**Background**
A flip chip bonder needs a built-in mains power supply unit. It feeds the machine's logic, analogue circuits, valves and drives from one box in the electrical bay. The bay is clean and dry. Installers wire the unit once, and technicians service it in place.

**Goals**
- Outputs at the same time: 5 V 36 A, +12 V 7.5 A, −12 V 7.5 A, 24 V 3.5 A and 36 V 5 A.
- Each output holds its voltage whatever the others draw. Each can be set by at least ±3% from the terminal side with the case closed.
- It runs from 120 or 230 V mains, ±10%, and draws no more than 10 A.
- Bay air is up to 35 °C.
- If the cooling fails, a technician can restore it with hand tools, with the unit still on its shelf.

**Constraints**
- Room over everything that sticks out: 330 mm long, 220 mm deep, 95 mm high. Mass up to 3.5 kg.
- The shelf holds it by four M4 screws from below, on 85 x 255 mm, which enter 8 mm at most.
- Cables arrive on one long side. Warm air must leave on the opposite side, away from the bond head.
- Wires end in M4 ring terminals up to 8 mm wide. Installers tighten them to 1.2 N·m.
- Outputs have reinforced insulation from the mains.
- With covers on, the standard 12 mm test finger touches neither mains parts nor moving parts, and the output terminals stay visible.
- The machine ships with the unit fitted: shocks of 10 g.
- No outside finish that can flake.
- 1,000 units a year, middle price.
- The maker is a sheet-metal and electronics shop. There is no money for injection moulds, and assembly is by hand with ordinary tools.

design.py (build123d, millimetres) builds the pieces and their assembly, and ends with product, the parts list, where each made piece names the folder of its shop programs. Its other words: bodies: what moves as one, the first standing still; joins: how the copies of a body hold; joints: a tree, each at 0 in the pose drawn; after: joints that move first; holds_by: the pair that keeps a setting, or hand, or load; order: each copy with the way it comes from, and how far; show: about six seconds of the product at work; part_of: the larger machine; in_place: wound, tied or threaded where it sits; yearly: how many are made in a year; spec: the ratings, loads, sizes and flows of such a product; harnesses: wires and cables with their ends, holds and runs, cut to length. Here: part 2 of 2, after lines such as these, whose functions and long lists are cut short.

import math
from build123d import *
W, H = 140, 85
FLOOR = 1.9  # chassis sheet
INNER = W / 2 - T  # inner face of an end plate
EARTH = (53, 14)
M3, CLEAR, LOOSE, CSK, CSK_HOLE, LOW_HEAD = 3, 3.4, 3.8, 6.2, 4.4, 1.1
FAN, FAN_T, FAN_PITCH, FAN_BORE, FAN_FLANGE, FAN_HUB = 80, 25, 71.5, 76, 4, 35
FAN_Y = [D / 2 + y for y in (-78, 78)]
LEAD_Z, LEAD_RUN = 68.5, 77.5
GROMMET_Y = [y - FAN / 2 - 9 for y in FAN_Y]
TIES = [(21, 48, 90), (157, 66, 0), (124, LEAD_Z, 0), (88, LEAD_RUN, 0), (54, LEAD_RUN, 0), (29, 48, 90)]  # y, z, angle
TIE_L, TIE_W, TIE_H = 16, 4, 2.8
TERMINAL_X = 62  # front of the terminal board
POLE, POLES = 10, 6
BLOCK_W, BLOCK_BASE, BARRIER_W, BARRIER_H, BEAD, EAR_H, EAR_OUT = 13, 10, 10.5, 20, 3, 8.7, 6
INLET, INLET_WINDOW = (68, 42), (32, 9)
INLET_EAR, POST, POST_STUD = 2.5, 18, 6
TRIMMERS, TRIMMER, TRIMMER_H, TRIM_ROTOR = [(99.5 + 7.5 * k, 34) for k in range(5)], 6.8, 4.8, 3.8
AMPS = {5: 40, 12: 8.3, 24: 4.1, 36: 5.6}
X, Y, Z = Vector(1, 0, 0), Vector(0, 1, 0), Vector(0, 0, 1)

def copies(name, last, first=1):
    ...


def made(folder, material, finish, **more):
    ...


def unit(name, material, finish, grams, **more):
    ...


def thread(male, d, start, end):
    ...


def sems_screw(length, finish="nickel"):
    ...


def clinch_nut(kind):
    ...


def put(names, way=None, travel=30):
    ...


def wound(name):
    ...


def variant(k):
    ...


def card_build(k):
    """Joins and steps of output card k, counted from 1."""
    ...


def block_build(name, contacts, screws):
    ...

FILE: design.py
def fan_harness(k, ties, run):
    lead = {"on": f"Fan frame-{k}", "by": "lead", "at": [FAN_FLANGE - FAN_T - W / 2, FAN_Y[k - 1] - FAN / 2 + 1.8, LEAD_Z], "out": X, "row": -Z, "pitch": 1.5}
    return {"name": f"Fan {k}", "after": "@fan wall", "ends": {"fan": lead, "plug": {"board": "Front end board-1", "ref": f"J{k + 3}", "fitted_in_place": True}},
            "holds": {f"t{n}": {"tie": "Fan plate-1", "at": [TIE_H + 1.6 - INNER, y, z], "along": -Y.rotate(Axis.X, a)} for n, (y, z, a) in enumerate(ties, 1)},
            "runs": [["fan", run[0], [-W / 2 - 4, GROMMET_Y[k - 1], LEAD_Z], [2 - INNER, GROMMET_Y[k - 1], LEAD_Z], *run[1:], "plug"]],
            "wires": [["+12V_FAN", "fan.1", "plug.1", "AWG24 red", 0.2], ["FAN_0V", "fan.2", "plug.2", "AWG24 black", 0.2],
                      [f"STALL{k}", "fan.3", "plug.3", "AWG24 yellow"]]}


TAB_X = W / 2 - 7  # where the receptacles sit on the input tabs
CLINCHED = {"Chassis-1": copies("Mounting nut", 4) + copies("Standoff", 5) + copies("Chassis nut", 5) + ["Earth stud-1"],
            "Cover-1": copies("Cover nut", 8), "Fan plate-1": copies("Fan nut", 8), "Terminal plate-1": copies("Block nut", 6, 5),
            **{f"Bracket-{k}": [f"Block nut-{k}", f"Block nut-{k + 2}", f"Foot nut-{k}"] for k in (1, 2)},
            **{f"Output lug-{k}": [f"Lug nut-{k}"] for k in range(1, 11)}}
BUILT = [*map(card_build, range(1, 6)),
         block_build("Output block-1", copies("Output contact", 6), copies("Terminal screw", 6)),
         block_build("Output block-2", copies("Output contact", 12, 7), copies("Terminal screw", 12, 7)),
         block_build("Input block-1", copies("Input contact", 3), copies("Terminal screw", 15, 13))]
SHEET, PROFILE, FAN_NAME = "aluminium 5052-H32", "aluminium 6063-T6", "axial fan 80 x 80 x 25, 12 V 2.2 W, 64 m3/h, ribbed, with stall signal"
TRIMMER_NAME = "cermet trimmer 500 ohm, 7 mm square, single turn, top adjust"
OUTPUT_BLOCK, INPUT_BLOCK = "barrier block, 6 poles, pitch 10, M4, 30 A, solder pins", "barrier block, 3 poles, pitch 10, M4, 250 V 20 A, feed-through tabs"

product = {
    "name": "bonder power supply unit",
    "yearly": 1000,
    "part_of": "flip chip bonder",
    "pieces": {
        **{name: made(name.lower().replace(" ", "_"), SHEET, "aluminium") for name in ("Chassis", "Cover", "Fan plate", "Terminal plate")},
        "Bracket": made("bracket", "galvanised steel DX51D", "zinc steel"),
        "Output cover": made("output_cover", "PC V0", "clear", flexible=True),  # its lips spring over the barriers
        "Input cover": made("input_cover", "PC V0", "clear"),
        "Window pane": made("pane", "PC V0", "clear"),
        "Separator": made("separator", "G10 laminate", "black plastic"),
        "Liner": made("liner", "PC V0", "black plastic"),
        "Top film": made("top_film", "PC V0", "black plastic"),
        # The pads are ceramic-filled silicone on glass cloth, 3 W/mK
        **{f"{name} thermal pad": made(f"{name.lower()}_pad", "silicone", "grey rubber") for name in ("Card", "Boost", "Bridge")},
        "Card heat sink": made("card_sink", PROFILE, "aluminium"),
        "Boost heat sink": made("front_sink", PROFILE, "aluminium"),
        "Output lug": made("lug", "brass C260", "tin"),
        "Front end board": made("front_board", "FR4", "green plastic"),
        "PWM card": made("pwm_card", "FR4", "green plastic"),
        "PFC card": made("pfc_card", "FR4", "green plastic"),
        "Terminal board": made("terminal_board", "FR4", "green plastic"),
        **{f"Output card {v}V": made(f"card_{v}v", "FR4", "green plastic") for v in AMPS},
        **{f"Secondary winding {v}V": made(f"secondary_{v}v", "copper winding", "copper") for v in AMPS},
        **{f"Choke winding {v}V": made(f"choke_{v}v", "copper winding", "copper") for v in AMPS},
        "Primary winding": made("primary", "copper winding", "copper"),
        "Boost winding": made("boost_winding", "copper winding", "copper"),
        **{f"Winding {name}": made(name, "insulation winding", "yellow plastic") for name in ("barrier", "margin", "wrap")},
        "Choke base": made("choke_base", "vulcanised fibre", "#7a3428 plastic"),
        "Boost base": made("boost_base", "vulcanised fibre", "#7a3428 plastic"),
        "Coil former": unit("coil former E 32/16/11, horizontal, 12 pins", "phenolic, tinned copper pins", "black plastic", 5),
        "Core half": unit("ferrite core half E 32/16/11, MnZn power grade, ungapped", "ferrite", "#303030 plastic", 18),
        "Choke core": unit("iron powder ring core 27 x 14.5 x 11, AL 93 nH, coated", "iron powder", "#d8c040 plastic", 30),
        "Boost core": unit("sendust ring core 47 x 24 x 18, permeability 60, coated", "iron alloy powder", "#303030 plastic", 134),
        "Forward MOSFET": unit("MOSFET 600 V 11 A, fully moulded TO-3P", "epoxy, copper", "black plastic", 6),
        "Boost MOSFET": unit("MOSFET 600 V 20 A, fully moulded TO-3P", "epoxy, copper", "black plastic", 6),
        "Boost diode": unit("SiC diode 650 V 16 A, fully moulded TO-3P with two leads", "epoxy, copper", "black plastic", 6),
        "Schottky rectifier": unit("Schottky double diode 45 V 80 A, TO-247", "epoxy, copper", "black plastic", 6),
        "Fast rectifier": unit("ultrafast double diode 400 V 30 A, TO-247", "epoxy, copper", "black plastic", 6),
        "Bridge rectifier": unit("bridge rectifier 600 V 25 A, single in-line", "epoxy, copper", "black plastic", 7),
        "Thermostat": unit("bimetal thermostat, opens at 100 C, TO-220", "PPS, copper", "black plastic", 2),
        "Card thermostat": unit("bimetal thermostat, closes at 100 C, TO-220", "PPS, copper", "black plastic", 2),
        "Choke tie": unit("cable tie 3.6 x 140, heat-stabilised nylon, 180 N", "pa66", "black plastic", 0.7, flexible=True),
        "Sink spacer": unit("aluminium round spacer M3 x 3, plain, outside 6", "aluminium", "aluminium", 0.2),
        "Input post": unit(f"male-female hexagon standoff M3 x {POST} + {POST_STUD}, 5.5 across flats, brass", "brass", "nickel", 3.8,
                           threads=thread(True, M3, 0, -POST_STUD) + thread(False, M3, POST, POST - 8)),
        "Fan guard": unit("wire finger guard for an 80 mm fan", "steel", "nickel", 20),
        "Fan frame": unit(FAN_NAME, "pbt, glass-filled", "black plastic", 50),
        "Fan rotor": unit(FAN_NAME, "pbt, glass-filled, on a steel ring magnet", "black plastic", 30),
        "Grommet": unit("rubber grommet for a 12 mm hole, 12 x 8, 1.2 mm panel", "rubber", "black rubber", 0.9),
        "Trimmer": unit(TRIMMER_NAME, "PBT, ceramic", "#2a56c0 plastic", 0.4),
        "Trimmer rotor": unit(TRIMMER_NAME, "PA66", "#d8b81e plastic", 0.05),
        "Control header": unit("pin header 1 x 5, pitch 2.54, right angle", "PA66, brass", "black plastic", 0.4),
        "Signal header": unit("shrouded header 2 x 5, pitch 2", "PA66, brass", "black plastic", 0.4),
        "Sense socket": unit("socket strip 1 x 3, pitch 2.54, surface mount", "PA66, phosphor bronze", "black plastic", 0.3),
        "Output block": unit(OUTPUT_BLOCK, "PBT-GF30 V0", "black plastic", 14),
        "Output contact": unit(OUTPUT_BLOCK, "brass", "nickel", 2.4, threads=thread(False, 4, BLOCK_BASE + 1, 4)),
        "Input block": unit(INPUT_BLOCK, "PBT-GF30 V0", "black plastic", 9),
        "Input contact": unit(INPUT_BLOCK, "brass", "nickel", 2.8, threads=thread(False, 4, BLOCK_BASE + 1, 4)),
        **{f"{name} screw": sems_screw(8) for name in ("Bracket", "Sink", "Board", "Thermostat", "Post")},
        **{f"{name} screw": {**sems_screw(length), "bought": f"hexagon socket head sems screw M3x{length}, key 2.5, spring and plain washer", "grams": 1.1}
           for name, length in (("Cover", 8), ("Wall", 6))},
        "Plate screw": sems_screw(6),
        "Lug screw": sems_screw(8, "blackened steel"),
        "Device screw": sems_screw(10),
        "Spacer screw": sems_screw(12),
        "Block screw": sems_screw(12, "brass"),
        "Floor screw": unit("countersunk screw JIS B 1111 M3x6, cross recess, thread lock", "steel", "nickel", 0.4, threads=thread(True, M3, -1.6, -6)),
        "Top screw": unit("countersunk screw M3x6, undercut head, cross recess, thread lock", "steel", "nickel", 0.4,
                          threads=thread(True, M3, -LOW_HEAD, -6)),
        "Fan screw": {"bought": "ISO4762 M3x30", "finish": "nickel"},
        "Terminal screw": unit("pan head screw JIS B 1111 M4x6, cross recess", "brass", "nickel", 1.2, threads=thread(True, 4, 0, -6)),
        **{f"{name} nut": clinch_nut("free-running") for name in ("Cover", "Chassis", "Block", "Foot", "Lug")},
        "Fan nut": clinch_nut("self-locking"),
        "Bracket nut": {"bought": "ISO4032 M3"},
        "Earth nut": {"bought": "ISO4032 M4"},
        "Earth stud": {"bought": "STUD M4x10"},
        "Toothed washer": unit("toothed lock washer DIN 6797 A 4.3", "spring steel", "zinc steel", 0.1),
        "Mounting nut": {"bought": "CLINCH M4"},
        "Standoff": {"bought": "STANDOFF M3x8"},
    },
    "bodies": {"case": ["Chassis-1"], **{f"rotor {k}": [f"Fan rotor-{k}"] for k in (1, 2)},
               **{f"wiper {k}": [f"Trimmer rotor-{k}"] for k in range(1, 6)}},
    "joints": [{"name": f"fan {k}", "type": "hinge", "on": "case", "moves": f"rotor {k}", "at": [-W / 2 - FAN_T, y, H / 2], "axis": X}
               for k, y in enumerate(FAN_Y, 1)]
    + [{"name": f"trim {k}", "type": "hinge", "on": "case", "moves": f"wiper {k}", "at": [TERMINAL_X, *p], "axis": X, "range": [-135, 135],
        "holds_by": [f"Trimmer-{k}", f"Trimmer rotor-{k}"]} for k, p in enumerate(TRIMMERS, 1)],
    "joins": [
        *[join for joins, _ in BUILT for join in joins],
        # Clinched, with no interference: the sheet flows into an undercut that is not drawn
        *[[name, sheet, "press"] for sheet, names in CLINCHED.items() for name in names],
        *[[name, "Front end board-1", "solder"] for name in copies("Boost MOSFET", 2) + ["Boost diode-1", "Thermostat-1", "Bridge rectifier-1", "Boost winding-1"]],
        ["Control header-6", "Front end board-1", "solder"], ["Control header-6", "PFC card-1", "solder"],
        # The solder tails of sockets, trimmers and signal headers are not drawn
        *[[name, "Terminal board-1", "solder"] for name in copies("Output contact", 12) + copies("Sense socket", 5) + copies("Trimmer", 5) + copies("Signal header", 2)],
        ["Boost winding-1", "Boost core-1", "glue"],  # wound tight and varnished
        ["Boost winding-1", "Boost base-1", "glue"], ["Boost base-1", "Front end board-1", "glue"], ["Choke tie-1", "Boost winding-1", "tie"],
        ["Liner-1", "Chassis-1", "glue"], ["Top film-1", "Cover-1", "glue"], ["Separator-1", "Output block-2", "glue"], ["Window pane-1", "Terminal board-1", "glue"],
        *[[f"Output cover-{k}", f"Output block-{k}", "snap"] for k in (1, 2)],
        *[[name, "Fan plate-1", "snap"] for name in copies("Grommet", 2)],
    ],
    "order": [
        put("Chassis-1"), put(copies("Chassis nut", 3), X), put(copies("Chassis nut", 5, 4), -X),
        put(copies("Mounting nut", 4), Z), put(copies("Standoff", 5) + ["Earth stud-1"], -Z), put(["Liner-1", "Toothed washer-1"], Z),
        *[{"group": f"bracket {k}", "steps": [put(f"Bracket-{k}"), put(f"Foot nut-{k}", Z, 60), put(CLINCHED[f"Bracket-{k}"][:2], -X)]} for k in (1, 2)],
        *[step for _, steps in BUILT for step in steps],
        {"group": "boost sink", "steps": [
            put("Boost heat sink-1"), put("Boost thermal pad-1", Y), put(copies("Boost MOSFET", 2) + ["Boost diode-1", "Thermostat-1"], Y),
            put(copies("Device screw", 18, 16) + ["Thermostat screw-6"], Y),
            put("Bridge thermal pad-1", -Y), put("Bridge rectifier-1", -Y), put("Device screw-19", -Y)]},
        {"group": "boost choke", "steps": [put("Boost core-1"), wound("Boost winding-1"), put("Boost base-1", -Z)]},
        {"group": "boost control", "steps": [put("PFC card-1"), put("Control header-6", -Y)]},
        {"group": "front end", "steps": [
            put("Front end board-1"), put(copies("Sink spacer", 2), Z, 70), put("@boost sink", Z, 70), put(copies("Spacer screw", 2), -Z),
            put("@boost choke", Z, 70), {"put": ["Choke tie-1"], "in_place": "tied"}, put("@boost control", Z, 70)]},
        put("@front end", Z), put(copies("Board screw", 5), Z, 80),
        {"group": "outputs", "steps": [
            put("Terminal board-1"), put(copies("Sense socket", 5), -X), *[put([f"Trimmer-{k}", f"Trimmer rotor-{k}"], X) for k in range(1, 6)],
            put(copies("Signal header", 2) + ["Window pane-1"], X), *[{"put": [f"@bracket {k}"], "path": [3 * X, -2 * Z, 30 * X]} for k in (1, 2)],
            put(copies("Bracket screw", 2), X), put(copies("Bracket nut", 2), -X),
            put("@Output block-2", X), put("Separator-1", X), put("@Output block-1", X), put(copies("Block screw", 4), X),
            *[put(f"@card {k}", -X, 130) for k in range(1, 6)],
            put(copies("Lug screw", 10), X)]},  # lugs are soldered and clamped on a jig that has the floor's holes
        put("@outputs", Z, 90), put(copies("Floor screw", 12), -Z),
        {"group": "terminal wall", "steps": [
            put("Terminal plate-1"), put(copies("Block nut", 6, 5), -X), put("@Input block-1", X), put(copies("Input post", 2), X)]},
        put("@terminal wall", X), put(copies("Plate screw", 5, 4), X), put("Toothed washer-2", Z, 90), put("Earth nut-1", Z, 90),
        {"group": "fan wall", "steps": [
            put("Fan plate-1"), put(copies("Fan nut", 8), X), put(copies("Grommet", 2), -X), *[put([f"Fan frame-{k}", f"Fan rotor-{k}"], -X) for k in (1, 2)],
            put(copies("Fan guard", 2), -X), put(copies("Fan screw", 8), -X, 40)]},
        put("@fan wall", -X), put(copies("Plate screw", 3), -X, 40),
        {"group": "cover", "steps": [put("Cover-1"), put(copies("Cover nut", 3), X), put(copies("Cover nut", 8, 4), -X), put("Top film-1", -Z)]},
        put("@cover", Z, 90), put(copies("Cover screw", 3), -X, 40), put(copies("Cover screw", 8, 4), X),
        put("Wall screw-1", -Y), put("Wall screw-2", Y), put("Top screw-1", Z),
        put(copies("Output cover", 2) + ["Input cover-1"], X), put(copies("Post screw", 2), X),
    ],
    "harnesses": [
        {"name": "Bus", "after": "@outputs",
         "ends": {"c0": {"board": "Front end board-1", "ref": "J3"}, **{f"c{k}": {"board": f"Output card {variant(k)}", "ref": "J1"} for k in range(1, 6)}},
         "runs": [["c0", 75, "c1"], *[[f"c{k}", 45, f"c{k + 1}"] for k in range(1, 5)]],
         "wires": [[net, f"c{k}.{pin}", f"c{k + 1}.{pin}", f"AWG22 {colour} 600 V", amps] for k in range(5)
                   for net, pin, colour, amps in (("VCC" if k else "RUN>VCC", 1, "orange", 0.2), ("PGND", 2, "black", 2.3), ("BUS", 4, "red", 2.1))]},
        {"name": "Mains", "after": "@terminal wall",
         "ends": {"block": {"on": "Input contact-3", "by": "flag 6.3", "at": [TAB_X, INLET[0] + POLE / 2, INLET[1]], "out": -Z, "row": -Y, "pitch": POLE},
                  "board": {"board": "Front end board-1", "ref": "J1", "out": Z}},
         "runs": [["block", 42, "board"]],
         "wires": [["L", "block.1", "board.1", "AWG14 brown", 13], ["N", "block.2", "board.2", "AWG14 blue", 13]]},
        {"name": "Earth", "after": "@terminal wall",
         "ends": {"block": {"on": "Input contact-1", "by": "flag 6.3", "at": [TAB_X, INLET[0] - POLE, INLET[1]], "out": -Z},
                  "stud": {"on": "Earth stud-1", "by": "ring M4", "at": [*EARTH, FLOOR + 0.5], "out": X + 3 * Y}},
         "runs": [["block", 55, "stud"]], "wires": [["PE", "block.1", "stud.1", "AWG14 green-yellow"]]},
        fan_harness(1, TIES[:1], [55, "t1", 31]),
        fan_harness(2, TIES[1:], [55, "t1", 35, "t2", 39, "t3", 36, "t4", 44, "t5", 32]),
    ],
    "show": [{"light": True, "seconds": 1}, {"move": {"fan 1": 2160, "fan 2": 2160, "trim 5": 135}, "seconds": 5, "steady": True}],
    # It takes 120 or 230 V. Inlet, fuse and filter are rated 13 A; 699 W of output draw 850 W, which is 7.9 A at 108 V
    "spec": {"volts": 230, "watts": 850, "ambient": 40, "rpm": 3000, "range_c": [0, 40], "grams": 3000,
             "mates": [[name, "M4"] for name in copies("Mounting nut", 4)]},
}
